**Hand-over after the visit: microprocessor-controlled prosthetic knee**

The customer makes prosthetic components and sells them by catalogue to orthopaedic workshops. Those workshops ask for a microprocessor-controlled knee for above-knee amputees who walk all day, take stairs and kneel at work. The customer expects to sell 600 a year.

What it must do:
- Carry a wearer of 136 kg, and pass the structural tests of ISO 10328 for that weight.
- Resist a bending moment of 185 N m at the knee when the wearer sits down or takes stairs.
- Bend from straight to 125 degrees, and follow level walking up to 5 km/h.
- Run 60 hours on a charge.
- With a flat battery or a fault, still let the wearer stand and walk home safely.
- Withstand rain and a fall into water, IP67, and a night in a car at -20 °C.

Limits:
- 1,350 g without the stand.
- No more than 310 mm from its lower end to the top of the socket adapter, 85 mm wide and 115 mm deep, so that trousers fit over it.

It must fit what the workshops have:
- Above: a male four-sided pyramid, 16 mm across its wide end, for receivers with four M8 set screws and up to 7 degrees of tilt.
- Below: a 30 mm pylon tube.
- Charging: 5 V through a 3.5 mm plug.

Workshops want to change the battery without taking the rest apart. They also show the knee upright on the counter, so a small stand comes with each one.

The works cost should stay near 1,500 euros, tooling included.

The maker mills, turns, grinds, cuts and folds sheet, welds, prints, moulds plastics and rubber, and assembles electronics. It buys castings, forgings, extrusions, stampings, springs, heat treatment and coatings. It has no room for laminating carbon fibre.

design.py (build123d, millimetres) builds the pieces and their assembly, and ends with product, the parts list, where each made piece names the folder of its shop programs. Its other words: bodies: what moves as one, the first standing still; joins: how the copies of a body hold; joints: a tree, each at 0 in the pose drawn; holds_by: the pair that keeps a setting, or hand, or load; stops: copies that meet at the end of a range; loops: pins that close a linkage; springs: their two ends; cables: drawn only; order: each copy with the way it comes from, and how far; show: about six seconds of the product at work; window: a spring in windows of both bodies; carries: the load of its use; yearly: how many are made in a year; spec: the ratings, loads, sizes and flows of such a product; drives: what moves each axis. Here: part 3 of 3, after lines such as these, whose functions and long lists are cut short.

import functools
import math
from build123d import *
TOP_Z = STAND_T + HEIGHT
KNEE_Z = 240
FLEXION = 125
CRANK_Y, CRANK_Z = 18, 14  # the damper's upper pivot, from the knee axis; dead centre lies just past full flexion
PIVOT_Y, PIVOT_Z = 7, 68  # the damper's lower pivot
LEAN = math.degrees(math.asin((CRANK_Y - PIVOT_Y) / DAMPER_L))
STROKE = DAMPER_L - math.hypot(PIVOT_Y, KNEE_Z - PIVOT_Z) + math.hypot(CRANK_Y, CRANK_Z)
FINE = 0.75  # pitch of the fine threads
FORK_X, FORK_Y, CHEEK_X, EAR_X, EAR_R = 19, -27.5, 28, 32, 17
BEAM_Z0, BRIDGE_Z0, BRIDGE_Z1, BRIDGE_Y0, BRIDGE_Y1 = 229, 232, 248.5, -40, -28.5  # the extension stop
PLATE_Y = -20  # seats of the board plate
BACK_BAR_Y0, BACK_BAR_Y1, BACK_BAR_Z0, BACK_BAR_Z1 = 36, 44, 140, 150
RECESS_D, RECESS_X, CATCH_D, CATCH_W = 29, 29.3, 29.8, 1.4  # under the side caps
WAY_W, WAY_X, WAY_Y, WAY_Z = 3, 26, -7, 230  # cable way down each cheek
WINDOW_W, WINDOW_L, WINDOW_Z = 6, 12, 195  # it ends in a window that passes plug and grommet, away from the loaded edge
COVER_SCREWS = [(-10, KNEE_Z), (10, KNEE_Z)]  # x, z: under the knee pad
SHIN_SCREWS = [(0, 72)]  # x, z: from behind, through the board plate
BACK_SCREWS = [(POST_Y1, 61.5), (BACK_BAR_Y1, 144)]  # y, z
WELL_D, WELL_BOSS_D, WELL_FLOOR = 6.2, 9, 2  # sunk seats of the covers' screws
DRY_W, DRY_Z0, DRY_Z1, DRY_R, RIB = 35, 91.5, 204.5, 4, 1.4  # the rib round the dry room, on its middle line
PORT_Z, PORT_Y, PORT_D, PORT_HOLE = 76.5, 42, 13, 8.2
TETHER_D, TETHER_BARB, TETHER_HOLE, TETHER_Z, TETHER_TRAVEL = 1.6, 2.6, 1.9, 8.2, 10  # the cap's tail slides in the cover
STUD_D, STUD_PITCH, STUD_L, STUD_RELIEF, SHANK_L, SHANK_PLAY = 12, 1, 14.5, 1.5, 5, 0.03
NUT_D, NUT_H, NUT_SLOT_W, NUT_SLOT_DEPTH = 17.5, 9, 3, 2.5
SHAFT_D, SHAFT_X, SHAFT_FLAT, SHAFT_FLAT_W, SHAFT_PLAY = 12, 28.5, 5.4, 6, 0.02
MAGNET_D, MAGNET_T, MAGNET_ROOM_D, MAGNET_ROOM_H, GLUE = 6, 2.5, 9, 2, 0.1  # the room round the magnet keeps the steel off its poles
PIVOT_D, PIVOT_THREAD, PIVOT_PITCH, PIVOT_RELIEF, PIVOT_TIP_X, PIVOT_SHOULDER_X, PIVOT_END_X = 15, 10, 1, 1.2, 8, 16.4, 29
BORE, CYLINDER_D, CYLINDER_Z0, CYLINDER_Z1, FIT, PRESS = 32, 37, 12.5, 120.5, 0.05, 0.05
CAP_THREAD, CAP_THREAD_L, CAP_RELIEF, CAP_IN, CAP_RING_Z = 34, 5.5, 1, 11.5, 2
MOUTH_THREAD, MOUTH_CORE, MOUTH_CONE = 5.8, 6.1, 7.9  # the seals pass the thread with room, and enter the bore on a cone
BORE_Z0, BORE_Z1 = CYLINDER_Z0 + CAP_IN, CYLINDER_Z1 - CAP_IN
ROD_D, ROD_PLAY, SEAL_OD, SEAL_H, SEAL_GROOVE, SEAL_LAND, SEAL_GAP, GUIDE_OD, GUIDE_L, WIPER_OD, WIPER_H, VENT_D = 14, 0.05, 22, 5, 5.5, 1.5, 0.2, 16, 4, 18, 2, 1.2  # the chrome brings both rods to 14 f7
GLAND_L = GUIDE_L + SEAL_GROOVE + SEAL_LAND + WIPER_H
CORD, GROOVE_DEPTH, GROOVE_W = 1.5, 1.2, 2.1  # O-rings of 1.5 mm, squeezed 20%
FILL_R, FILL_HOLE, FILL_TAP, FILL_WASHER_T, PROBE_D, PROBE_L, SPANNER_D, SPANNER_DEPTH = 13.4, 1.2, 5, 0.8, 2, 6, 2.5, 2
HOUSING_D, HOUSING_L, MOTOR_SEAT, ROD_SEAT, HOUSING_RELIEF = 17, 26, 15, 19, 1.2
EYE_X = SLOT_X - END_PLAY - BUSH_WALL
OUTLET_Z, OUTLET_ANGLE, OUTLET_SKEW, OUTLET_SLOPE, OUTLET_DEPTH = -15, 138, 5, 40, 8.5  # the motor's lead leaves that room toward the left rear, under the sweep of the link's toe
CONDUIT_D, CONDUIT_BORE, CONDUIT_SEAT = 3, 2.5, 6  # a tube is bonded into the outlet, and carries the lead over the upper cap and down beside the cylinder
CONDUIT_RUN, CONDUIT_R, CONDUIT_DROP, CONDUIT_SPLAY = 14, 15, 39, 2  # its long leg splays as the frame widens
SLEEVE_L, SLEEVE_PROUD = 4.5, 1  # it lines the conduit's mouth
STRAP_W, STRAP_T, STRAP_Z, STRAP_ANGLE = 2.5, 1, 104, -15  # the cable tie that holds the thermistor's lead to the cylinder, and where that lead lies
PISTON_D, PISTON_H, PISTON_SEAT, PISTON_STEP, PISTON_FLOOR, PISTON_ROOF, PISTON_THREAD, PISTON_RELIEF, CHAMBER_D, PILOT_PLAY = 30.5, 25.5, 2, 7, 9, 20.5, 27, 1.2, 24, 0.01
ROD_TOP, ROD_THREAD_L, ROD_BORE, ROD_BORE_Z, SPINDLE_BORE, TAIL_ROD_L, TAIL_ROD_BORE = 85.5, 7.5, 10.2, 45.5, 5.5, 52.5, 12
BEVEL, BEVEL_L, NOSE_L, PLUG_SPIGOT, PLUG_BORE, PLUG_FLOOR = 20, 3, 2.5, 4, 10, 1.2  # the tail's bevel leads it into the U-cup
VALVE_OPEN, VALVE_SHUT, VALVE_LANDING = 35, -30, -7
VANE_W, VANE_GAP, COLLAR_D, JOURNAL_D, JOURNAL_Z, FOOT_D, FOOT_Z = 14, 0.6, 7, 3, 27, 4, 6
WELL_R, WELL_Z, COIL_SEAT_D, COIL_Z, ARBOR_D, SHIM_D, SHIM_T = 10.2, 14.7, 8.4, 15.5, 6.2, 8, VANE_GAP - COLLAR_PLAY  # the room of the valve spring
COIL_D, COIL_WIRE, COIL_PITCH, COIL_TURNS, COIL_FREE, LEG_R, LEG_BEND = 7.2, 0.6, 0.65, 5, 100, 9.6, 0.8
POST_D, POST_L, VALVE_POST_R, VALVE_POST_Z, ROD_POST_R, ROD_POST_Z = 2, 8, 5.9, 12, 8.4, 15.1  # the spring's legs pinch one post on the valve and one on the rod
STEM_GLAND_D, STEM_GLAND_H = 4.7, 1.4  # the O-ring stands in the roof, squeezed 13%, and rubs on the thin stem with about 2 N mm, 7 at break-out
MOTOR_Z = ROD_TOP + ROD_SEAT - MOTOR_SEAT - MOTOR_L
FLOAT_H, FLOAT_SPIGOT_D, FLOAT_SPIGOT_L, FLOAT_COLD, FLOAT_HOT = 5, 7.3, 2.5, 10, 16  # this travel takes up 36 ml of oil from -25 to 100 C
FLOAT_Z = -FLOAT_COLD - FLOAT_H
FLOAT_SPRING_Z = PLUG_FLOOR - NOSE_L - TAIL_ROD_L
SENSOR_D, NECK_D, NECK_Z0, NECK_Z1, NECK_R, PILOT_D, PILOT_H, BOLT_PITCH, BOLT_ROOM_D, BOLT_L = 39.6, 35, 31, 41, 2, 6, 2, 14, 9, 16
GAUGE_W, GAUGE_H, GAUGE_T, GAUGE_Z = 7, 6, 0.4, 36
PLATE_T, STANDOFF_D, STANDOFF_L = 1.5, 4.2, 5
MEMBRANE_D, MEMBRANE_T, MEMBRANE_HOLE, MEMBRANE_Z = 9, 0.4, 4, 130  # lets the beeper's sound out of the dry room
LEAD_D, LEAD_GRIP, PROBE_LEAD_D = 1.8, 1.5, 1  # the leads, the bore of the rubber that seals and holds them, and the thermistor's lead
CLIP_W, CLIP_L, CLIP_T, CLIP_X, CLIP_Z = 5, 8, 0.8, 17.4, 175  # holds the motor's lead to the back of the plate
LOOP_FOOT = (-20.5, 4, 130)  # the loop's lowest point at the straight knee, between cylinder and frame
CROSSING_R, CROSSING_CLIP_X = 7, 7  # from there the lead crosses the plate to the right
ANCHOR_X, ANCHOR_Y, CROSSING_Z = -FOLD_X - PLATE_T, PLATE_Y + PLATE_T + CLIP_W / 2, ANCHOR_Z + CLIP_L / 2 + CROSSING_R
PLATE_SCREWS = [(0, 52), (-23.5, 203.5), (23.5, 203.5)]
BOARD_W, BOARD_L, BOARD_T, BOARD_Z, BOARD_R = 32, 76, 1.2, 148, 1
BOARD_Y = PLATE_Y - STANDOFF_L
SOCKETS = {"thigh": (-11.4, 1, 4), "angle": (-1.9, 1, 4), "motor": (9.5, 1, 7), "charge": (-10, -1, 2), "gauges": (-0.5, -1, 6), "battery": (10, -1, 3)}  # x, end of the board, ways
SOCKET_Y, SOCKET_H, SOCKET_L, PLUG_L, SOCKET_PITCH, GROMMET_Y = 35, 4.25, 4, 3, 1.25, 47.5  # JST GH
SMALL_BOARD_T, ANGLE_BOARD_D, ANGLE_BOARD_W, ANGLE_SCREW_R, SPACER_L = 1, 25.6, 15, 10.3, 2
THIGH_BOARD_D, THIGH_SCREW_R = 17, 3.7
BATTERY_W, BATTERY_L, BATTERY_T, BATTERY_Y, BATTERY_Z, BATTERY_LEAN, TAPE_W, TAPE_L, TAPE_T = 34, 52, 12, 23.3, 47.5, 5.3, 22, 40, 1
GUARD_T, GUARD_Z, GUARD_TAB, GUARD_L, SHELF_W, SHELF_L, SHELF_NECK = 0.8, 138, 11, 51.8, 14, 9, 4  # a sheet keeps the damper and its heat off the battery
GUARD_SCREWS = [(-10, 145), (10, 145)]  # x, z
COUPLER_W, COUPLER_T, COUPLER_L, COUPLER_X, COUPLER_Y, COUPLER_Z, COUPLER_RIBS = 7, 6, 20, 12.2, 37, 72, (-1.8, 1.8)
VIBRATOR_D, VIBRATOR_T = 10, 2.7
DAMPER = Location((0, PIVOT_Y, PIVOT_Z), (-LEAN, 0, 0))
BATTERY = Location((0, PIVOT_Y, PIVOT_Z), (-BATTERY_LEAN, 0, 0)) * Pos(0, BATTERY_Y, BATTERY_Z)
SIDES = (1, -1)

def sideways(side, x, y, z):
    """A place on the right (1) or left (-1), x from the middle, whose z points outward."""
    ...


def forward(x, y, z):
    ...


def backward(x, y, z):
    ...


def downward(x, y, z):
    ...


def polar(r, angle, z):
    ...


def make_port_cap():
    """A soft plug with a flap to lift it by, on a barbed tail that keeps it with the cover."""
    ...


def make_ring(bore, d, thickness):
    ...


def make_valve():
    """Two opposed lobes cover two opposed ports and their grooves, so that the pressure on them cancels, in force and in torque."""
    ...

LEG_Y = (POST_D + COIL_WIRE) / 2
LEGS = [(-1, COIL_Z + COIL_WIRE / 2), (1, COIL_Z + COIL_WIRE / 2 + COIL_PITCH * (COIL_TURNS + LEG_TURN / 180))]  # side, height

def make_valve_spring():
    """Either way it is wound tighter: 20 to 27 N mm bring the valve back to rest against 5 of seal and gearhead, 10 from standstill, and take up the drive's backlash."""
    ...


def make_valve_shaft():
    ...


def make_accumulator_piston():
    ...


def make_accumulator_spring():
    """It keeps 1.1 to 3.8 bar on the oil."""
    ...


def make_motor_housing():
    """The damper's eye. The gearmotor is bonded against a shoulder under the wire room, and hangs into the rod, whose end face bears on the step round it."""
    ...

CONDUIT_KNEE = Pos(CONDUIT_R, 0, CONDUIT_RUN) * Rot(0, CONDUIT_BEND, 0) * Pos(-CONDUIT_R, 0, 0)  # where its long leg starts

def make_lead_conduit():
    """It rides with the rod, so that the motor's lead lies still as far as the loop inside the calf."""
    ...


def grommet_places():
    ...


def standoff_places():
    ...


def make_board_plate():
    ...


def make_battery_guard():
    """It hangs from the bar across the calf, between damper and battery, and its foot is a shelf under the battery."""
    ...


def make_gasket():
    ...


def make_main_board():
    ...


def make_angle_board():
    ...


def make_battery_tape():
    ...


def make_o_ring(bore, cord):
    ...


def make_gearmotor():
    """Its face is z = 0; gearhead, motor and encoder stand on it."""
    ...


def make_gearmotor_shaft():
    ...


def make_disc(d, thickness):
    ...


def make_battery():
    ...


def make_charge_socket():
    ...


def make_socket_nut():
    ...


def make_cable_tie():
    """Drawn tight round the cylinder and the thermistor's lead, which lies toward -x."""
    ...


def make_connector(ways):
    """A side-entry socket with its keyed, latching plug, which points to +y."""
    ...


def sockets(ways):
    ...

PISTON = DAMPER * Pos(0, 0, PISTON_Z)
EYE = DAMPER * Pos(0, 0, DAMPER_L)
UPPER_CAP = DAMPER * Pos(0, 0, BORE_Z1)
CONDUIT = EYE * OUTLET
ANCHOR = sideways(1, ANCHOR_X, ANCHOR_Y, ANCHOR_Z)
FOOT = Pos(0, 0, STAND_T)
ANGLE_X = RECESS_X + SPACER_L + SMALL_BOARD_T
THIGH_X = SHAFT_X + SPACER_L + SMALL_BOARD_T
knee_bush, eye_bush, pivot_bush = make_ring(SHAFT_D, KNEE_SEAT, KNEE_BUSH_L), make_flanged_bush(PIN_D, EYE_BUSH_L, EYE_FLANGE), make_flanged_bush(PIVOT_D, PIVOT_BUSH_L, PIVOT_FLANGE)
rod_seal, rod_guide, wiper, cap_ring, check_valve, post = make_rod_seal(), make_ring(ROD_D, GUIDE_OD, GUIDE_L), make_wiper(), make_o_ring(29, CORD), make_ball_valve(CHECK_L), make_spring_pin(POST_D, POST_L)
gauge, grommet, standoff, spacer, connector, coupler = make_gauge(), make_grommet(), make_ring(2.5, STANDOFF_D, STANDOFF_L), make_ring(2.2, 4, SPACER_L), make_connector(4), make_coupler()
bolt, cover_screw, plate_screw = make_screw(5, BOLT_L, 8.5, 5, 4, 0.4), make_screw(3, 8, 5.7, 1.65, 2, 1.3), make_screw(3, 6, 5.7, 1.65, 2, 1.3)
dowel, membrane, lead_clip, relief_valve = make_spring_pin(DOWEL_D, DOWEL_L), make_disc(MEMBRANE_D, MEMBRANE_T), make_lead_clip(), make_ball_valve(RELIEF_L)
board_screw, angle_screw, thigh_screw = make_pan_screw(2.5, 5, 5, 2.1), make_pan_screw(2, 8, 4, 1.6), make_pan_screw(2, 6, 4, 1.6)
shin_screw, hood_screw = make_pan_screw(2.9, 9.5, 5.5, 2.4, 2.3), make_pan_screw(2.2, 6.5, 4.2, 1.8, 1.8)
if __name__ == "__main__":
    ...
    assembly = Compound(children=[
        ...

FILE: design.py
        *[PISTON * Location((r, 0, z + POST_L), (0, 0, 90)) * post for r, z in ((VALVE_POST_R, VALVE_POST_Z), (ROD_POST_R, ROD_POST_Z))],  # Spring post
        PISTON * make_valve(),  # Valve-1
        PISTON * make_valve_spring(),  # Valve spring-1
        PISTON * Pos(0, 0, PISTON_ROOF - VANE_GAP) * make_ring(JOURNAL_D + 0.1, SHIM_D, SHIM_T),  # Valve washer-1
        PISTON * Pos(0, 0, PISTON_ROOF + STEM_GLAND_H / 2) * make_o_ring(JOURNAL_D, 1),  # Valve O-ring-1
        PISTON * Pos(0, 0, JOURNAL_Z) * make_valve_shaft(),  # Valve shaft-1
        PISTON * Pos(0, 0, MOTOR_Z) * make_gearmotor(),  # Gearmotor-1
        PISTON * Pos(0, 0, MOTOR_Z) * make_gearmotor_shaft(),  # Gearmotor shaft-1
        EYE * make_motor_housing(),  # Motor housing-1
        *[EYE * sideways(side, EYE_X, 0, 0) * eye_bush for side in SIDES],  # Eye bush
        CONDUIT * make_lead_conduit(),  # Lead conduit-1
        CONDUIT * CONDUIT_KNEE * Pos(0, 0, CONDUIT_DROP + SLEEVE_PROUD - SLEEVE_L) * make_ring(LEAD_D, CONDUIT_BORE - GLUE, SLEEVE_L),  # Lead sleeve-1
        DAMPER * Location((0, 0, STRAP_Z), (0, 0, STRAP_ANGLE + 180)) * make_cable_tie(),  # Cable tie-1
        backward(CLIP_X, PLATE_Y, CLIP_Z) * lead_clip,  # Lead clip-1
        backward(CROSSING_CLIP_X, PLATE_Y, CROSSING_Z) * Rot(0, 0, 90) * lead_clip,  # Lead clip-2
        ANCHOR * lead_clip,  # Lead clip-3
        PISTON * Pos(0, 0, FLOAT_Z) * make_accumulator_piston(),  # Accumulator piston-1
        PISTON * Pos(0, 0, FLOAT_Z + FLOAT_H / 2) * make_o_ring(9.5, CORD),  # Accumulator O-ring-1
        PISTON * Pos(0, 0, FLOAT_SPRING_Z) * make_accumulator_spring(),  # Accumulator spring-1
        forward(0, PLATE_Y, 0) * make_board_plate(),  # Board plate-1
        forward(0, PLATE_Y - PLATE_T, (DRY_Z0 + DRY_Z1) / 2) * make_gasket(),  # Gasket-1
        *[forward(x, PLATE_Y, z) * standoff for x, z in standoff_places()],  # Standoff
        *[forward(x, PLATE_Y, z) * grommet for x, z in grommet_places()],  # Grommet
        forward(0, PLATE_Y - PLATE_T, BOARD_Z) * make_disc(VIBRATOR_D, VIBRATOR_T),  # Vibrator-1
        forward(0, PLATE_Y - PLATE_T, MEMBRANE_Z) * membrane,  # Vent membrane-1
        PISTON * downward(0, 0, -TAIL_ROD_L - NOSE_L) * membrane,  # Vent membrane-2
        forward(0, BOARD_Y, BOARD_Z) * make_main_board(),  # Main board-1
        *[forward(x, BOARD_Y - BOARD_T, z) * board_screw for x, z in standoff_places()],  # Board screw
        sockets(2)[0] * make_connector(2),  # Charge connector-1
        sockets(3)[0] * make_connector(3),  # Battery connector-1
        *[place * connector for place in sockets(4)],  # Sensor connector
        sockets(6)[0] * make_connector(6),  # Gauge connector-1
        sockets(7)[0] * make_connector(7),  # Motor connector-1
        sideways(-1, -ANGLE_X, 0, KNEE_Z) * make_angle_board(),  # Angle board-1
        *[sideways(1, RECESS_X, side * ANGLE_SCREW_R, KNEE_Z) * spacer for side in SIDES],  # Spacer
        *[sideways(-1, SHAFT_X, side * THIGH_SCREW_R, KNEE_Z) * spacer for side in SIDES],  # Spacer
        *[sideways(1, ANGLE_X, side * ANGLE_SCREW_R, KNEE_Z) * angle_screw for side in SIDES],  # Angle board screw
        *[forward(x, PLATE_Y - PLATE_T, z) * plate_screw for x, z in PLATE_SCREWS],  # Plate screw
        *[forward(x, BRIDGE_Y0 - WELL_FLOOR, z) * cover_screw for x, z in COVER_SCREWS],  # Cover screw
        *[backward(0, y + WELL_FLOOR, z) * cover_screw for y, z in BACK_SCREWS],  # Cover screw
        *[backward(x, PLATE_Y, z) * shin_screw for x, z in SHIN_SCREWS],  # Shin screw
        forward(0, BACK_BAR_Y0, GUARD_Z) * make_battery_guard(),  # Battery guard-1
        *[forward(x, BACK_BAR_Y0 - GUARD_T, z) * plate_screw for x, z in GUARD_SCREWS],  # Guard screw
        BATTERY * make_battery(),  # Battery-1
        BATTERY * backward(0, BATTERY_T, 0) * make_battery_tape(),  # Battery tape-1
        *[Pos(side * COUPLER_X, COUPLER_Y, COUPLER_Z) * coupler for side in SIDES],  # Coupler
        backward(0, PORT_Y, PORT_Z) * make_charge_socket(),  # Charge socket-1
        forward(0, PORT_Y - WELL_FLOOR, PORT_Z) * make_socket_nut(),  # Socket nut-1
        backward(0, PORT_Y, PORT_Z) * make_port_cap(),  # Port cap-1
    ])


def made(folder, material, finish, *threads, **more):
    return {"folder": folder, "material": material, "finish": finish, **({"threads": list(threads)} if threads else {}), **more}


def bought(name, material, finish, grams, *threads, **more):
    return {"bought": name, "material": material, "finish": finish, "grams": grams, **({"threads": list(threads)} if threads else {}), **more}


def thread(male, d, start, end, pitch=FINE, way=(0, 0, 1)):
    return {"male": male, "d": d, "pitch": pitch, "from": [start * v for v in way], "to": [end * v for v in way]}


def spot(place, x, y, z):
    return [round(v, 3) for v in (place * Pos(x, y, z)).position]


def copies(name, count):
    return [f"{name}-{k + 1}" for k in range(count)]


def each(name, count, base, join):
    return [[copy, base, join] for copy in copies(name, count)]


def put(names, way=None, travel=30, **more):
    return {"put": [names] if isinstance(names, str) else names, **({"from": way, "travel": travel} if way else {}), **more}


def both_sides(name, travel):
    return [put(f"{name}-1", RIGHT, travel), put(f"{name}-2", LEFT, travel)]


def group(name, *steps):
    return {"group": name, "steps": list(steps)}


def lead(d, *points):
    """A cable through (body, point, heading); the body stays the same where it is left out."""
    through, body = [], "shank"
    for *named, point, heading in points:
        body = named[0] if named else body
        through.append([body, [round(v, 2) for v in point], [round(v, 3) for v in Vector(*heading).normalized()]])
    return {"d": d, "finish": "black rubber", "through": through}


def into_socket(name):
    """The end of a cable's way: through its grommet, and round into its plug."""
    x, end, _ = SOCKETS[name]
    return [("shank", (x, PLATE_Y - PLATE_T / 2, BOARD_Z + end * GROMMET_Y), FRONT),
            ((x, BOARD_Y - BOARD_T - SOCKET_H / 2, BOARD_Z + end * (SOCKET_Y + SOCKET_L / 2 + PLUG_L)), (0, 0, -end))]


def down_cheek(side):
    """Laid in from the side, and led in through the cheek's window."""
    return [((side * 27, WAY_Y, KNEE_Z - EAR_R), BELOW), ((side * 27, WAY_Y, WINDOW_Z + 6), BELOW), ((side * 21, WAY_Y - 0.5, WINDOW_Z), (-side, -0.2, 0))]


def heading(place, angle, outward, round_about, up):
    return spot(Location((0, 0, 0), place.orientation) * Rot(0, 0, angle), outward, round_about, up)


def on_damper(place, r, angle, z, *way):
    """A point of a lead about the damper's axis, and its heading: outward, round about, and up."""
    return spot(place * polar(r, angle, z), 0, 0, 0), heading(place, angle, *way)


def through_conduit():
    """The motor's lead from the wire room to the sleeve's end, where its loop begins."""
    stations = [(CONDUIT, z) for z in (-CONDUIT_SEAT, CONDUIT_RUN)] + [(CONDUIT * CONDUIT_KNEE, z) for z in (0, CONDUIT_DROP + SLEEVE_PROUD)]
    return [(spot(place, 0, 0, z), heading(place, 0, 0, 0, 1)) for place, z in stations]


def across_plate():
    """The same lead from the loop's other end: up through the clip in the fold, and over to the one on the right."""
    return [*[("shank", spot(ANCHOR, 0, y, CLIP_H), ABOVE) for y in (-CLIP_L / 4, CLIP_L / 2)],
            *[((x, CLIP_Y, CROSSING_Z), RIGHT) for x in (ANCHOR_X + CLIP_H + CROSSING_R, CLIP_X - CROSSING_R)], (BRANCH, ABOVE), ((CLIP_X, CLIP_Y, CLIP_Z + CLIP_L / 2), ABOVE)]


def spiral():
    """The thigh board's lead winds up in this loop, under the left cap, as the knee bends."""
    return [(spot(sideways(-1, THIGH_X + 1, 0, KNEE_Z) * Rot(0, 0, -angle), r, 0, 0), spot(Rot(angle, 0, 0), 0, 0, 1)) for angle, r in ((-30, 10.3), (40, 11.5), (110, 11.5), (175, 11.5))]


def service_loop(side):
    """Slack beside the cylinder, so that the rear cover comes away far enough to part its couplers."""
    return [((side * 20.2, 29, 95), ABOVE), ((side * 20.6, 29, 106), ABOVE), ((side * 20.8, 23.5, 111.5), FRONT), ((side * 21, 18, 106), BELOW), ((side * 21, 17, 93), BELOW),
            ((side * 20.8, 6, 84), FRONT), ((side * 14.5, -11.5, 91), (-side * 0.4, -0.5, 0.75))]


def along(lean):
    return [0, round(math.sin(math.radians(lean)), 5), round(math.cos(math.radians(lean)), 5)]


RIGHT, LEFT, FRONT, BACK, ABOVE, BELOW = [1, 0, 0], [-1, 0, 0], [0, -1, 0], [0, 1, 0], [0, 0, 1], [0, 0, -1]
EYE_END, TAIL = along(LEAN), along(LEAN + 180)
OIL_BAR = 160  # the relief valves' setting: 180 N m at the straight knee, 235 at 45 degrees, 155 at 90
ALLOY, HARD_STAINLESS, ROD_STEEL = "aluminium 7075-T6", "stainless steel 420", "alloy steel 42CrMo4"
SHELL, TRIM = "#1f2228", "#787a75"
GEARMOTOR = "planetary gear motor 10 x 43, coreless, 3.7 V, 4.5 ohm, 1.5 mN m, two stages 36:1, with encoder"
HANG, CLIP_H = (CYLINDER_D + PROBE_LEAD_D) / 2, CLIP_T + LEAD_D / 2
CLIP_Y = PLATE_Y + CLIP_H
BRANCH = (CLIP_X, CLIP_Y, CROSSING_Z + CROSSING_R)  # where the thermistor's cores join the motor's lead
CONNECTORS = ["Charge connector-1", "Battery connector-1", "Gauge connector-1", "Motor connector-1", *copies("Sensor connector", 2)]

product = {
    "name": "Microprocessor hydraulic knee",
    "yearly": 600,
    "pieces": {
        "Frame": made("frame", "aluminium A356", f"{SHELL} paint"),
        "Front cover": made("front_cover", "PC-ABS", f"{SHELL} paint"),
        "Rear cover": made("rear_cover", "PC-ABS", f"{SHELL} paint"),
        "Knee pad": made("knee_pad", "TPU", f"{TRIM} plastic"),
        "Side cap": made("side_cap", "TPU", f"{TRIM} plastic"),
        "Port cap": made("port_cap", "TPE", "black rubber"),
        "Hood": made("hood", "PC-ABS", f"{TRIM} plastic"),
        "Thigh link": made("thigh_link", ALLOY, "#4a4b50 aluminium"),
        "Pyramid": made("pyramid", HARD_STAINLESS, "stainless steel", thread(True, STUD_D, -SHANK_L, -STUD_L, STUD_PITCH)),
        "Pyramid nut": made("pyramid_nut", ROD_STEEL, "zinc steel", thread(False, STUD_D, 0, NUT_H, STUD_PITCH)),
        "Knee shaft": made("knee_shaft", HARD_STAINLESS, "stainless steel"),
        "Upper pin": made("upper_pin", HARD_STAINLESS, "stainless steel"),
        "Pivot pin": made("pivot_pin", HARD_STAINLESS, "stainless steel", thread(True, PIVOT_THREAD, PIVOT_SHOULDER_X, PIVOT_TIP_X, PIVOT_PITCH)),
        "Thrust washer": made("thrust_washer", "acetal (POM)", "white plastic"),
        "Extension pad": made("extension_pad", "rubber", "black rubber"),  # both pads are polyurethane of 90 Shore A
        "Flexion pad": made("flexion_pad", "rubber", "black rubber"),
        "Cylinder": made("cylinder", ALLOY, "#3c3d40 aluminium", thread(False, CAP_THREAD, CYLINDER_Z0, CYLINDER_Z0 + MOUTH_THREAD), thread(False, CAP_THREAD, CYLINDER_Z1, CYLINDER_Z1 - MOUTH_THREAD)),
        "Upper cap": made("upper_cap", ALLOY, "aluminium", thread(True, CAP_THREAD, CAP_IN - CAP_THREAD_L, CAP_IN)),
        "Lower cap": made("lower_cap", ALLOY, "aluminium", thread(True, CAP_THREAD, CYLINDER_Z0 + CAP_THREAD_L, CYLINDER_Z0),
                          *[thread(False, PIVOT_THREAD, PIVOT_SHOULDER_X, PIVOT_TIP_X, PIVOT_PITCH, way) for way in (RIGHT, LEFT)]),
        "Seal retainer": made("seal_retainer", ALLOY, "aluminium"),
        "Piston rod": made("piston_rod", ROD_STEEL, "chrome", thread(False, PISTON_THREAD, PISTON_SEAT, PISTON_STEP), thread(True, ROD_D, ROD_TOP, ROD_TOP - ROD_THREAD_L)),
        "Tail rod": made("tail_rod", ROD_STEEL, "chrome", thread(True, PISTON_THREAD, PISTON_STEP, PISTON_SEAT)),
        "Tail plug": made("tail_plug", ALLOY, "aluminium"),
        "Valve": made("valve", HARD_STAINLESS, "stainless steel"),
        "Valve spring": made("valve_spring", "spring steel", "spring steel"),
        "Valve shaft": made("valve_shaft", "stainless steel 303", "stainless steel"),
        "Accumulator piston": made("accumulator_piston", ALLOY, "aluminium"),
        "Accumulator spring": made("accumulator_spring", "spring steel", "spring steel"),
        "Assist spring": made("assist_spring", "spring steel", "spring steel"),
        "Motor housing": made("motor_housing", ALLOY, "aluminium", thread(False, ROD_D, -HOUSING_L, -ROD_SEAT)),
        "Lead conduit": made("lead_conduit", "stainless spring steel 301", "stainless steel"),
        "Sensor clamp": made("sensor_clamp", ALLOY, "#141518 paint"),
        "Stand": made("stand", "aluminium 6061-T6", "#85837f paint"),
        "Board plate": made("board_plate", "aluminium 5052-H32", "aluminium"),
        "Battery guard": made("battery_guard", "aluminium 5052-H32", "aluminium"),
        "Gasket": made("gasket", "foam", "black foam"),  # closed-cell silicone, self-adhesive
        "Battery tape": made("battery_tape", "foam", "grey foam"),  # double-sided acrylic foam tape
        # The two small boards, the gauges and the motor's wire room lie outside the dry room, and are potted for IP67; the resin is no piece here
        "Main board": made("main_board", "FR4", "green plastic"),
        "Angle board": made("angle_board", "FR4", "green plastic"),
        "Thigh board": made("thigh_board", "FR4", "green plastic"),
        "Pinch screw": {"bought": "ISO4762 M5x16"},
        "Sensor bolt": {"bought": f"ISO4762 M5x{BOLT_L}"},
        "Cover screw": {"bought": "ISO7380 M3x8"},
        "Plate screw": {"bought": "ISO7380 M3x6"},
        "Shaft set screw": {"bought": "ISO4026 M5x12"},
        "Pin set screw": {"bought": "ISO4026 M4x5"},
        "Guard screw": {"bought": "ISO7380 M3x6"},
        "Fill screw": {"bought": "ISO7380 M3x5"},
        "Board screw": {"bought": "ISO7045 M2.5x5"},
        "Angle board screw": {"bought": "ISO7045 M2x8"},
        "Thigh board screw": {"bought": "ISO7045 M2x6"},
        "Shin screw": {"bought": "TAPPING 2.9x9.5"},
        "Hood screw": {"bought": "TAPPING 2.2x6.5"},
        "Standoff": {"bought": "STANDOFF M2.5x5"},  # a blind self-clinching one, which closes its hole in the plate
        "Magnet": {"bought": "MAGNET 6x2.5"},  # magnetised across its diameter
        "Cap O-ring": {"bought": "ORING 29x1.5", "material": "rubber NBR"},
        "Piston O-ring": {"bought": "ORING 27x1.5", "material": "rubber NBR"},
        "Valve O-ring": {"bought": "ORING 3x1", "material": "rubber NBR"},
        "Accumulator O-ring": {"bought": "ORING 9.5x1.5", "material": "rubber NBR"},
        "Pyramid pin": bought("slotted spring pin ISO 8752 3 x 10, heavy duty, 6.32 kN", "spring steel", "oiled spring steel", 0.33),
        "Home pin": bought("slotted spring pin ISO 8752 2 x 12", "spring steel", "oiled spring steel", 0.18),
        "Spring post": bought("slotted spring pin ISO 8752 2 x 8", "spring steel", "oiled spring steel", 0.12),
        "Valve washer": bought("washer 3.1 x 8 x 0.5, PTFE", "PTFE", "white plastic", 0.05),
        "Sealing ring": bought("flat sealing ring 3 x 6 x 0.8, copper, for M3", "copper", "copper", 0.15),
        "Spacer": bought("round spacer M2 x 2, bore 2.2, outside 4, nylon", "PA6", "white plastic", 0.02),
        "Knee bush": bought("wrapped composite bush 12 x 14 x 10, bronze-backed, for wet running", "bronze and PTFE", "bronze", 3.3),
        "Eye bush": bought("flanged composite bush 8 x 10 x 7.5, flange 15", "steel, bronze and PTFE", "bright steel", 2.3),
        "Pivot bush": bought("flanged composite bush 15 x 17 x 9, flange 23", "steel, bronze and PTFE", "bright steel", 4.81),
        "Rod seal": bought("hydraulic rod seal 14 x 22 x 5, polyurethane u-cup, 400 bar", "polyurethane rubber", "blue rubber", 1.09),
        "Rod guide": bought("wrapped composite bush 14 x 16 x 4", "steel, bronze and PTFE", "bronze", 1.4),
        "Wiper": bought("rod wiper 14 x 18 x 2, press-in, NBR", "rubber NBR", "black rubber", 0.2),
        "Glide ring": bought("piston glide ring 32 x 29.6 x 2.1, bronze-filled PTFE, 400 bar", "PTFE", "#6b4a2b plastic", 0.75, flexible=True),
        "Check valve": bought("press-in ball check valve 4 x 5, 280 bar", "stainless steel 303", "stainless steel", 0.3),
        "Relief valve": bought("press-in pressure relief valve 4 x 7.5, opens at 160 bar", "stainless steel 303", "stainless steel", 0.5),
        "Thermistor": bought("NTC thermistor 10k, sealed probe 2 x 6", "brass", "nickel", 0.1),
        "Gearmotor": bought(GEARMOTOR, "steel", "bright steel", 17),
        "Gearmotor shaft": bought(GEARMOTOR, "stainless steel 420", "bright steel", 0.35),
        "Strain gauge": bought("foil strain gauge, T rosette as a half bridge of 2 x 1000 ohm, matched to aluminium, with cover coat", "polyimide", "#c8862a plastic", 0.02),
        "Grommet": bought("oval sealing grommet on a 1.8 mm lead, 5.5 x 12 slot, 1.5 mm panel", "silicone", "black rubber", 0.45),
        "Lead sleeve": bought("cable sleeve 1.8 x 2.4 x 4.5, silicone", "silicone", "black rubber", 0.01),
        "Cable tie": bought("cable tie 2.5 x 160, nylon, 80 N", "PA6", "black plastic", 0.45, flexible=True),
        "Lead clip": bought("self-adhesive cable clip 5 x 8, for a 1.8 mm lead, nylon", "PA6", "black plastic", 0.06),
        "Vent membrane": bought("acoustic vent 9 mm, a porous membrane on a self-adhesive PET ring, IP67", "PET", "white plastic", 0.03),
        "Vibrator": bought("coin vibration motor 10 x 2.7, 3 V 0.25 W", "steel", "bright steel", 0.9),
        "Charge connector": bought("JST GH socket and plug, 2 ways, 1 A", "PA6", "white plastic", 0.15),
        "Battery connector": bought("JST GH socket and plug, 3 ways, 1 A", "PA6", "white plastic", 0.2),
        "Sensor connector": bought("JST GH socket and plug, 4 ways, 1 A", "PA6", "white plastic", 0.25),
        "Gauge connector": bought("JST GH socket and plug, 6 ways, 1 A", "PA6", "white plastic", 0.3),
        "Motor connector": bought("JST GH socket and plug, 7 ways, 1 A", "PA6", "white plastic", 0.35),
        "Coupler": bought("sealed wire-to-wire plug and socket, 3 ways, 2 A, IP67", "PA6", "black plastic", 1),
        "Battery": bought("lithium pouch pack 2P 603450, 3.7 V, 2.4 Ah, in a sealed sleeve, with protection board and thermistor", "lithium polymer", "#2f62b0 plastic", 44),
        "Charge socket": bought("short sealed charging socket for a 3.5 mm plug, M8, 5 V 1 A", "brass", "nickel", 2, thread(True, 8, 0, -8)),
        "Socket nut": bought("panel nut M8 x 0.75", "brass", "nickel", 0.6, thread(False, 8, 0, 2)),
    },
    "bodies": {
        "shank": ["Frame-1"],
        "thigh": ["Thigh link-1", "Pyramid-1", "Hood-1", "Knee shaft-1", "Magnet-1", "Upper pin-1", "Thigh board-1", "Pyramid nut-1", "Shaft set screw-1", "Pin set screw-1", "Spacer-3", "Spacer-4",
                  *[copy for name in ("Pyramid pin", "Hood screw", "Thrust washer", "Thigh board screw") for copy in copies(name, 2)]],
        "cylinder": ["Cylinder-1", "Upper cap-1", "Lower cap-1", "Assist spring-1", "Sealing ring-1", "Fill screw-1", "Thermistor-1", "Cable tie-1",
                     *[copy for name in ("Seal retainer", "Rod seal", "Rod guide", "Wiper", "Cap O-ring", "Pivot pin") for copy in copies(name, 2)]],
        "rod": ["Piston rod-1", "Tail rod-1", "Tail plug-1", "Piston O-ring-1", "Glide ring-1", "Relief valve-1", "Relief valve-2", "Gearmotor-1", "Motor housing-1", "Home pin-1", "Spring post-2", "Accumulator spring-1",
                "Valve O-ring-1", "Vent membrane-2", "Lead conduit-1", "Lead sleeve-1", *copies("Check valve", 6), *copies("Eye bush", 2)],
        "valve": ["Valve-1", "Valve washer-1", "Valve spring-1", "Spring post-1", "Valve shaft-1", "Gearmotor shaft-1"],
        "accumulator": ["Accumulator piston-1", "Accumulator O-ring-1"],
        "port cap": ["Port cap-1"],
    },

    # Every screw and thread in metal goes in with medium thread locker, the piston's floor with thread sealant; these are no joins here
    # The standoffs are clinched, and the couplers sit on tape
    # The conduit is bonded with epoxy, in a jig that holds its mouth in place from the eye's bore; sleeve and lead are bonded into that mouth with neutral silicone
    "joins": [
        ["Knee pad-1", "Front cover-1", "snap"], ["Extension pad-1", "Frame-1", "glue"], ["Flexion pad-1", "Frame-1", "glue"], ["Magnet-1", "Knee shaft-1", "glue"], ["Stand-1", "Sensor clamp-1", "clamp"],
        *each("Side cap", 2, "Frame-1", "snap"), *each("Knee bush", 2, "Frame-1", "press"), *each("Pivot bush", 2, "Frame-1", "press"), *each("Strain gauge", 4, "Sensor clamp-1", "glue"),
        *each("Eye bush", 2, "Motor housing-1", "press"), ["Gearmotor-1", "Motor housing-1", "glue"], ["Thermistor-1", "Upper cap-1", "glue"], ["Tail plug-1", "Tail rod-1", "glue"],
        *[join for k, cap in ((1, "Upper cap-1"), (2, "Lower cap-1")) for join in ([f"Rod guide-{k}", f"Seal retainer-{k}", "press"], [f"Seal retainer-{k}", cap, "press"], [f"Wiper-{k}", cap, "press"])],
        *[[copy, "Piston rod-1", "press"] for copy in ("Check valve-1", "Check valve-2", "Relief valve-2", "Home pin-1", "Spring post-2")],
        *[[copy, "Tail rod-1", "press"] for copy in ("Check valve-3", "Check valve-4", "Check valve-5", "Check valve-6", "Relief valve-1")], ["Spring post-1", "Valve-1", "press"],
        *each("Pyramid pin", 2, "Thigh link-1", "press"), ["Vent membrane-1", "Board plate-1", "glue"], ["Vent membrane-2", "Tail plug-1", "glue"],
        ["Lead conduit-1", "Motor housing-1", "glue"], ["Lead sleeve-1", "Lead conduit-1", "glue"], ["Cable tie-1", "Cylinder-1", "tie"],
        *each("Lead clip", 3, "Board plate-1", "glue"),
        *each("Standoff", 4, "Board plate-1", "press"), ["Vibrator-1", "Board plate-1", "glue"], ["Gasket-1", "Board plate-1", "glue"],
        *[[copy, "Main board-1", "solder"] for copy in CONNECTORS],
        ["Battery tape-1", "Rear cover-1", "glue"], ["Battery-1", "Battery tape-1", "glue"], *each("Coupler", 2, "Rear cover-1", "glue"),
    ],
    "joints": [
        # The wearer moves the knee; the damper's oil holds it, and the assist spring returns it to its stop
        {"name": "knee", "type": "hinge", "on": "shank", "moves": "thigh", "at": [0, 0, KNEE_Z], "axis": LEFT, "range": [0, FLEXION], "holds_by": "load"},
        {"name": "lower pivot", "type": "hinge", "on": "shank", "moves": "cylinder", "at": [0, PIVOT_Y, PIVOT_Z], "axis": RIGHT},
        {"name": "piston", "type": "slide", "on": "cylinder", "moves": "rod", "at": spot(PISTON, 0, 0, 0), "axis": TAIL, "range": [0, math.ceil(STROKE)]},
        {"name": "valve", "type": "hinge", "on": "rod", "moves": "valve", "at": spot(PISTON, 0, 0, 0), "axis": EYE_END, "range": [VALVE_SHUT, VALVE_OPEN]},
        # The oil's volume sets the accumulator's place, and ends its outward travel; the 36 ml of hydraulic oil are no piece here
        {"name": "accumulator", "type": "slide", "on": "rod", "moves": "accumulator", "at": spot(PISTON, 0, 0, FLOAT_Z), "axis": EYE_END, "range": [-FLOAT_HOT, FLOAT_COLD], "holds_by": "load"},
        {"name": "port cap", "type": "slide", "on": "shank", "moves": "port cap", "at": [0, PORT_Y, PORT_Z], "axis": BACK, "range": [0, TETHER_TRAVEL], "holds_by": ["Port cap-1", "Rear cover-1"]},
    ],
    "loops": [{"between": ["rod", "thigh"], "at": [0, CRANK_Y, KNEE_Z + CRANK_Z], "axis": RIGHT}],
    "stops": [{"joint": "knee", "at": 0, "between": ["Thigh link-1", "Extension pad-1"]}, {"joint": "knee", "at": FLEXION, "between": ["Thigh link-1", "Flexion pad-1"]},
              {"joint": "valve", "at": VALVE_SHUT, "between": ["Valve-1", "Home pin-1"]}, {"joint": "accumulator", "at": FLOAT_COLD, "between": ["Accumulator piston-1", "Tail rod-1"]},
              {"joint": "port cap", "at": 0, "between": ["Port cap-1", "Charge socket-1"]}, {"joint": "port cap", "at": TETHER_TRAVEL, "between": ["Port cap-1", "Rear cover-1"]}],
    "drives": [{"joint": "valve", "by": ["Gearmotor-1", "Gearmotor shaft-1"], "rated": 0.044, "peak": 0.085, "speed": 1500}],
    "springs": [{"copy": "Assist spring-1", "from": ["cylinder", spot(DAMPER, 0, 0, BORE_Z0)], "to": ["rod", spot(PISTON, 0, 0, PISTON_SEAT)]},
                {"copy": "Accumulator spring-1", "from": ["rod", spot(PISTON, 0, 0, FLOAT_SPRING_Z)], "to": ["accumulator", spot(PISTON, 0, 0, FLOAT_Z)]},
                {"copy": "Valve spring-1", "from": ["rod", spot(PISTON, LEG_R, -LEG_Y, LEGS[0][1])], "to": ["valve", spot(PISTON, LEG_R, LEG_Y, LEGS[1][1])], "window": True}],
    # Supply: 5 V 1 A from the charge socket to the main board's charger (2 cores); the battery, 3.7 V 2.4 Ah, 1 A at most, with its thermistor (3 cores);
    # 3.3 V 0.6 A from the main board's regulator for the controller and all sensors.
    # Valve motor: 0.8 A at stall from an H-bridge on the battery, with its encoder and the oil's thermistor (7 cores). Vibrator: 80 mA from a transistor (2 leads).
    # Thigh board and angle board: 3.3 V and I2C (4 cores each). Strain gauges: four half bridges on 3.3 V, read against each other by a 24-bit converter (6 cores).
    # There is no stop button: on a flat battery or a watchdog trip the bridge lets go, and the valve spring sets damped flexion and free extension.
    # The controller warns at 60 C of oil, and at 75 C holds that setting until the oil has cooled.
    # Each lead is made up with its plug and grommet. The motor's lead goes up the conduit by its bare end; its cores are soldered to the motor, and drawn back as the motor goes home.
    # It is a drag-chain lead of 6 cores in polyurethane, for bends of 7.5 diameters. From the conduit's mouth it hangs in one flat loop, which rolls with the stroke and the swing, without twist.
    # A bead of polyurethane adhesive over the clip in the fold bonds lead, clip and plate, so that the loop keeps its length.
    "cables": [
        lead(LEAD_D, ("thigh", (-THIGH_X - 0.9, 1, KNEE_Z - 6.3), (0, 1, -0.2)), ("shank", *spiral()[0]), *spiral()[1:], ((-30.3, WAY_Y - 0.5, KNEE_Z - 9), (0.5, 0.25, -1)),
             *down_cheek(-1), *into_socket("thigh")),
        lead(LEAD_D, ((RECESS_X + 1.1, WAY_Y, KNEE_Z - 5), BELOW), ((RECESS_X + 0.9, WAY_Y, KNEE_Z - 9), (-0.2, 0, -1)), *down_cheek(1),
             ((15, -10, 196), (-1, -0.6, 0.4)), ((3, -14, 197), (-1, -0.5, -0.3)), *into_socket("angle")),
        lead(LEAD_D, ("rod", *on_damper(EYE, 2.5, OUTLET_ANGLE + 180, -MOTOR_SEAT, 0, 0, 1)), *through_conduit(), ("cylinder", LOOP_FOOT, FRONT), *across_plate(),
             ((14.3, -14.2, 190.5), (-0.6, 0.1, 1)), *into_socket("motor")),
        lead(PROBE_LEAD_D, ("cylinder", *on_damper(UPPER_CAP, FILL_R, 0, GLAND_L, 0, 0, 1)), on_damper(UPPER_CAP, 16.5, 0, GLAND_L + 3.5, 1, 0, 0), on_damper(UPPER_CAP, 19.6, 0, GLAND_L, 0, 0, -1),
             *[on_damper(DAMPER, HANG, STRAP_ANGLE, STRAP_Z + z, 0, 0, -1) for z in (2, -18)], ("shank", (19.3, -8.5, 144), FRONT), ((CLIP_X, CLIP_Y, CLIP_Z - 19), ABOVE), (BRANCH, ABOVE)),
        lead(LEAD_D, (spot(BATTERY, COUPLER_X, 2, -BATTERY_L / 2), BELOW), ((COUPLER_X, COUPLER_Y - COUPLER_T / 2, COUPLER_Z + COUPLER_L / 2), BELOW)),
        lead(LEAD_D, ((COUPLER_X, COUPLER_Y - COUPLER_T / 2, COUPLER_Z - COUPLER_L / 2), BELOW), ((12.6, 29, 57.6), FRONT), ((13.5, 24, 64), ABOVE), ((16.3, 26.5, 81), (0.25, 0.15, 1)),
             *service_loop(1), *into_socket("battery")),
        lead(LEAD_D, ((0, PORT_Y - 11, PORT_Z), FRONT), ((-3.5, 24.5, 72), (-0.4, 0, -1)), ((-9, 24, 62.5), (-0.4, 0, -1)), ((-11.8, 29, 57.6), BACK),
             ((-COUPLER_X, COUPLER_Y - COUPLER_T / 2, COUPLER_Z - COUPLER_L / 2), ABOVE)),
        lead(LEAD_D, ((-COUPLER_X, COUPLER_Y - COUPLER_T / 2, COUPLER_Z + COUPLER_L / 2), ABOVE), ((-16, 30.3, 86.3), (-0.8, -0.5, 0.6)), *service_loop(-1), *into_socket("charge")),
        lead(LEAD_D, (spot(FOOT, -1, -NECK_D / 2 - 1.3, GAUGE_Z - 1), (1, -0.3, 0)), (spot(FOOT, 5, -19.6, GAUGE_Z + 0.5), (1, -0.1, 0.5)), ((9.5, -19.8, 48), ABOVE), ((9, -18.5, 60), (0, 0.15, 1)), ((0, -15.4, 88), ABOVE),
             ((0, -15.3, 95), ABOVE), *into_socket("gauges")),
        *[lead(0.8, *[(spot(FOOT * Rot(0, 0, -turn - step), 0, -NECK_D / 2 - 0.7, GAUGE_Z), spot(Rot(0, 0, -turn - step), -1, 0, 0)) for step in (11, 45, 79)]) for turn in (0, 90, 180)],
        *[lead(0.6, ((x, PLATE_Y - PLATE_T - 1.3, BOARD_Z + VIBRATOR_D / 2 - 0.2), ABOVE), ((x, BOARD_Y, BOARD_Z + 10), (0, -1, 0.8))) for x in (-1.3, 1.3)],
    ],
    "order": [
        group("valve", put("Valve-1"), put("Spring post-1", EYE_END), put("Valve spring-1", EYE_END), put("Valve washer-1", EYE_END)),
        group("accumulator", put("Accumulator piston-1"), put("Accumulator O-ring-1", EYE_END)),
        group("tail rod", put("Tail rod-1"), put(["Check valve-3", "Check valve-4", "Check valve-5", "Check valve-6", "Relief valve-1"], TAIL, 65), put("@accumulator", TAIL, 60),
              put("Accumulator spring-1", TAIL, 50), put("Tail plug-1", TAIL)),
        *[group(f"retainer {k}", put(f"Seal retainer-{k}"), put(f"Rod guide-{k}", way)) for k, way in ((1, TAIL), (2, EYE_END))],
        group("upper gland", put("Upper cap-1"), put("Rod seal-1", TAIL), put("@retainer 1", TAIL), put("Wiper-1", EYE_END), put("Cap O-ring-1", TAIL), put("Thermistor-1", EYE_END)),
        group("lower gland", put("Lower cap-1"), put("Rod seal-2", EYE_END), put("@retainer 2", EYE_END), put("Wiper-2", TAIL, 50), put("Cap O-ring-2", EYE_END)),
        group("eye", put("Motor housing-1"), *both_sides("Eye bush", 15), put("Lead conduit-1", heading(CONDUIT, 0, 0, 0, 1), 10),
              put("Lead sleeve-1", heading(CONDUIT * CONDUIT_KNEE, 0, 0, 0, 1), 10), put(["Gearmotor-1", "Gearmotor shaft-1"], TAIL, 50)),
        # The upper gland passes the rod's thread on a sleeve. For filling, an M3 rod is screwed into the accumulator's piston, and its nut draws that 10 mm off its stop. The damper is filled
        # under vacuum and its screw shut; then the rod is let go and taken out, and the spring loads the oil with 2.1 bar. Sleeve, rod and filling are no steps here
        group("piston", put("Piston rod-1"), put([*copies("Check valve", 2), "Relief valve-2"], EYE_END, 70), put(["Home pin-1", "Spring post-2"], TAIL), put("Valve O-ring-1", TAIL), put("@valve", TAIL, 40), put("@tail rod", TAIL),
              put("Piston O-ring-1", EYE_END, 80), put("Glide ring-1", EYE_END, 80), put("@upper gland", EYE_END, 70), put("Valve shaft-1", EYE_END, 65), put("@eye", EYE_END, 50)),
        group("damper", put("Cylinder-1"), put("@piston", EYE_END, 100), put("Assist spring-1", TAIL, 80), put("@lower gland", TAIL, 40), put("Sealing ring-1", EYE_END, 80), put("Fill screw-1", EYE_END, 80),
              put("Vent membrane-2", TAIL, 45)),
        group("clamp", put("Sensor clamp-1"), *[put(copy, way) for copy, way in zip(copies("Strain gauge", 4), (FRONT, RIGHT, BACK, LEFT))]),
        group("thigh", put("Thigh link-1"), put(copies("Pyramid pin", 2), ABOVE), put("Pyramid-1", ABOVE), put("Pyramid nut-1", BELOW, 45), put("Hood-1", ABOVE), put(copies("Hood screw", 2), BELOW),
              *both_sides("Thrust washer", 10)),
        group("knee shaft", put("Knee shaft-1"), put("Magnet-1", RIGHT)),
        group("main board", put("Main board-1"), put(CONNECTORS, FRONT)),
        group("plate", put("Board plate-1"), put(copies("Standoff", 4), BACK), put(copies("Grommet", 6), FRONT), put(["Vibrator-1", "Vent membrane-1"], FRONT), put("Gasket-1", FRONT),
              put(copies("Lead clip", 2), BACK), put("Lead clip-3", RIGHT), put("@main board", FRONT), put(copies("Board screw", 4), FRONT)),
        group("rear cover", put("Rear cover-1"), put("Charge socket-1", BACK), put("Socket nut-1", FRONT), put("Battery tape-1", FRONT), put("Battery-1", FRONT), put(copies("Coupler", 2), FRONT),
              put("Port cap-1", BACK)),
        put("Frame-1"), *both_sides("Knee bush", 30), *[put(f"Pivot bush-{k}", path=[[-side * 12, 0, 0], [0, -45, 0]]) for k, side in enumerate(SIDES, 1)],
        put("Extension pad-1", ABOVE), put("Flexion pad-1", BACK, 40), put("Battery guard-1", FRONT, 80), put(copies("Guard screw", 2), FRONT, 80),
        put("@clamp", BELOW, 50), put(copies("Sensor bolt", 4), BELOW, 60),
        put("@damper", EYE_END, 210), *both_sides("Pivot pin", 30), put("Cable tie-1", in_place="tied"),
        put("@thigh", ABOVE, 50), put("@knee shaft", RIGHT, 70), put("Shaft set screw-1", FRONT, 40), put("Upper pin-1", RIGHT, 50), put("Pin set screw-1", BACK),
        put("@plate", FRONT, 40), put(copies("Plate screw", 3), FRONT),
        put(["Spacer-1", "Spacer-2"], RIGHT), put("Angle board-1", RIGHT), put(copies("Angle board screw", 2), RIGHT),
        put(["Spacer-3", "Spacer-4"], LEFT), put("Thigh board-1", LEFT), put(copies("Thigh board screw", 2), LEFT),
        put("Front cover-1", FRONT, 60), put(copies("Cover screw", 2), FRONT), put("Shin screw-1", BACK, 80), put("Knee pad-1", FRONT), *both_sides("Side cap", 20),
        put("@rear cover", BACK, 40), put(["Cover screw-3", "Cover screw-4"], BACK),
        put("Stand-1", BELOW, 40), put("Pinch screw-1", RIGHT),  # in use a pylon and foot take the stand's place, and bear the wearer
    ],
    "show": [
        {"move": {"knee": 15}, "seconds": 0.5}, {"move": {"knee": 0}, "seconds": 0.5}, {"move": {"valve": VALVE_OPEN}, "seconds": 0.2}, {"move": {"knee": 65}, "seconds": 0.6},
        {"move": {"knee": 10, "valve": 0}, "seconds": 0.5}, {"move": {"knee": 0, "valve": VALVE_LANDING}, "seconds": 0.3},
        {"move": {"knee": FLEXION, "valve": 5}, "seconds": 1.8}, {"move": {"knee": 0, "valve": 0}, "seconds": 1.6},
    ],
    "carries": [{"on": ["Pyramid-1"], "newtons": 1335}],
    "spec": {
        "grams": 1350 + 45,  # the knee and its stand
        "size": [None, None, TOP_Z], "volts": 5, "run_hours": 60, "ip": 67,
        "loads": [{"in": "Cylinder-1", "bar": OIL_BAR}, {"joint": "knee", "newton_metres": 185}],
        "flows": [{"of": "hydraulic oil", "bar": OIL_BAR, "in": spot(PISTON, 15.5, 0, -8), "out": spot(PISTON, 11, 0, PISTON_H + 0.8), "open": {"valve": VALVE_OPEN}, "shut": {"valve": VALVE_SHUT}, "bore": 1}],
    },
}
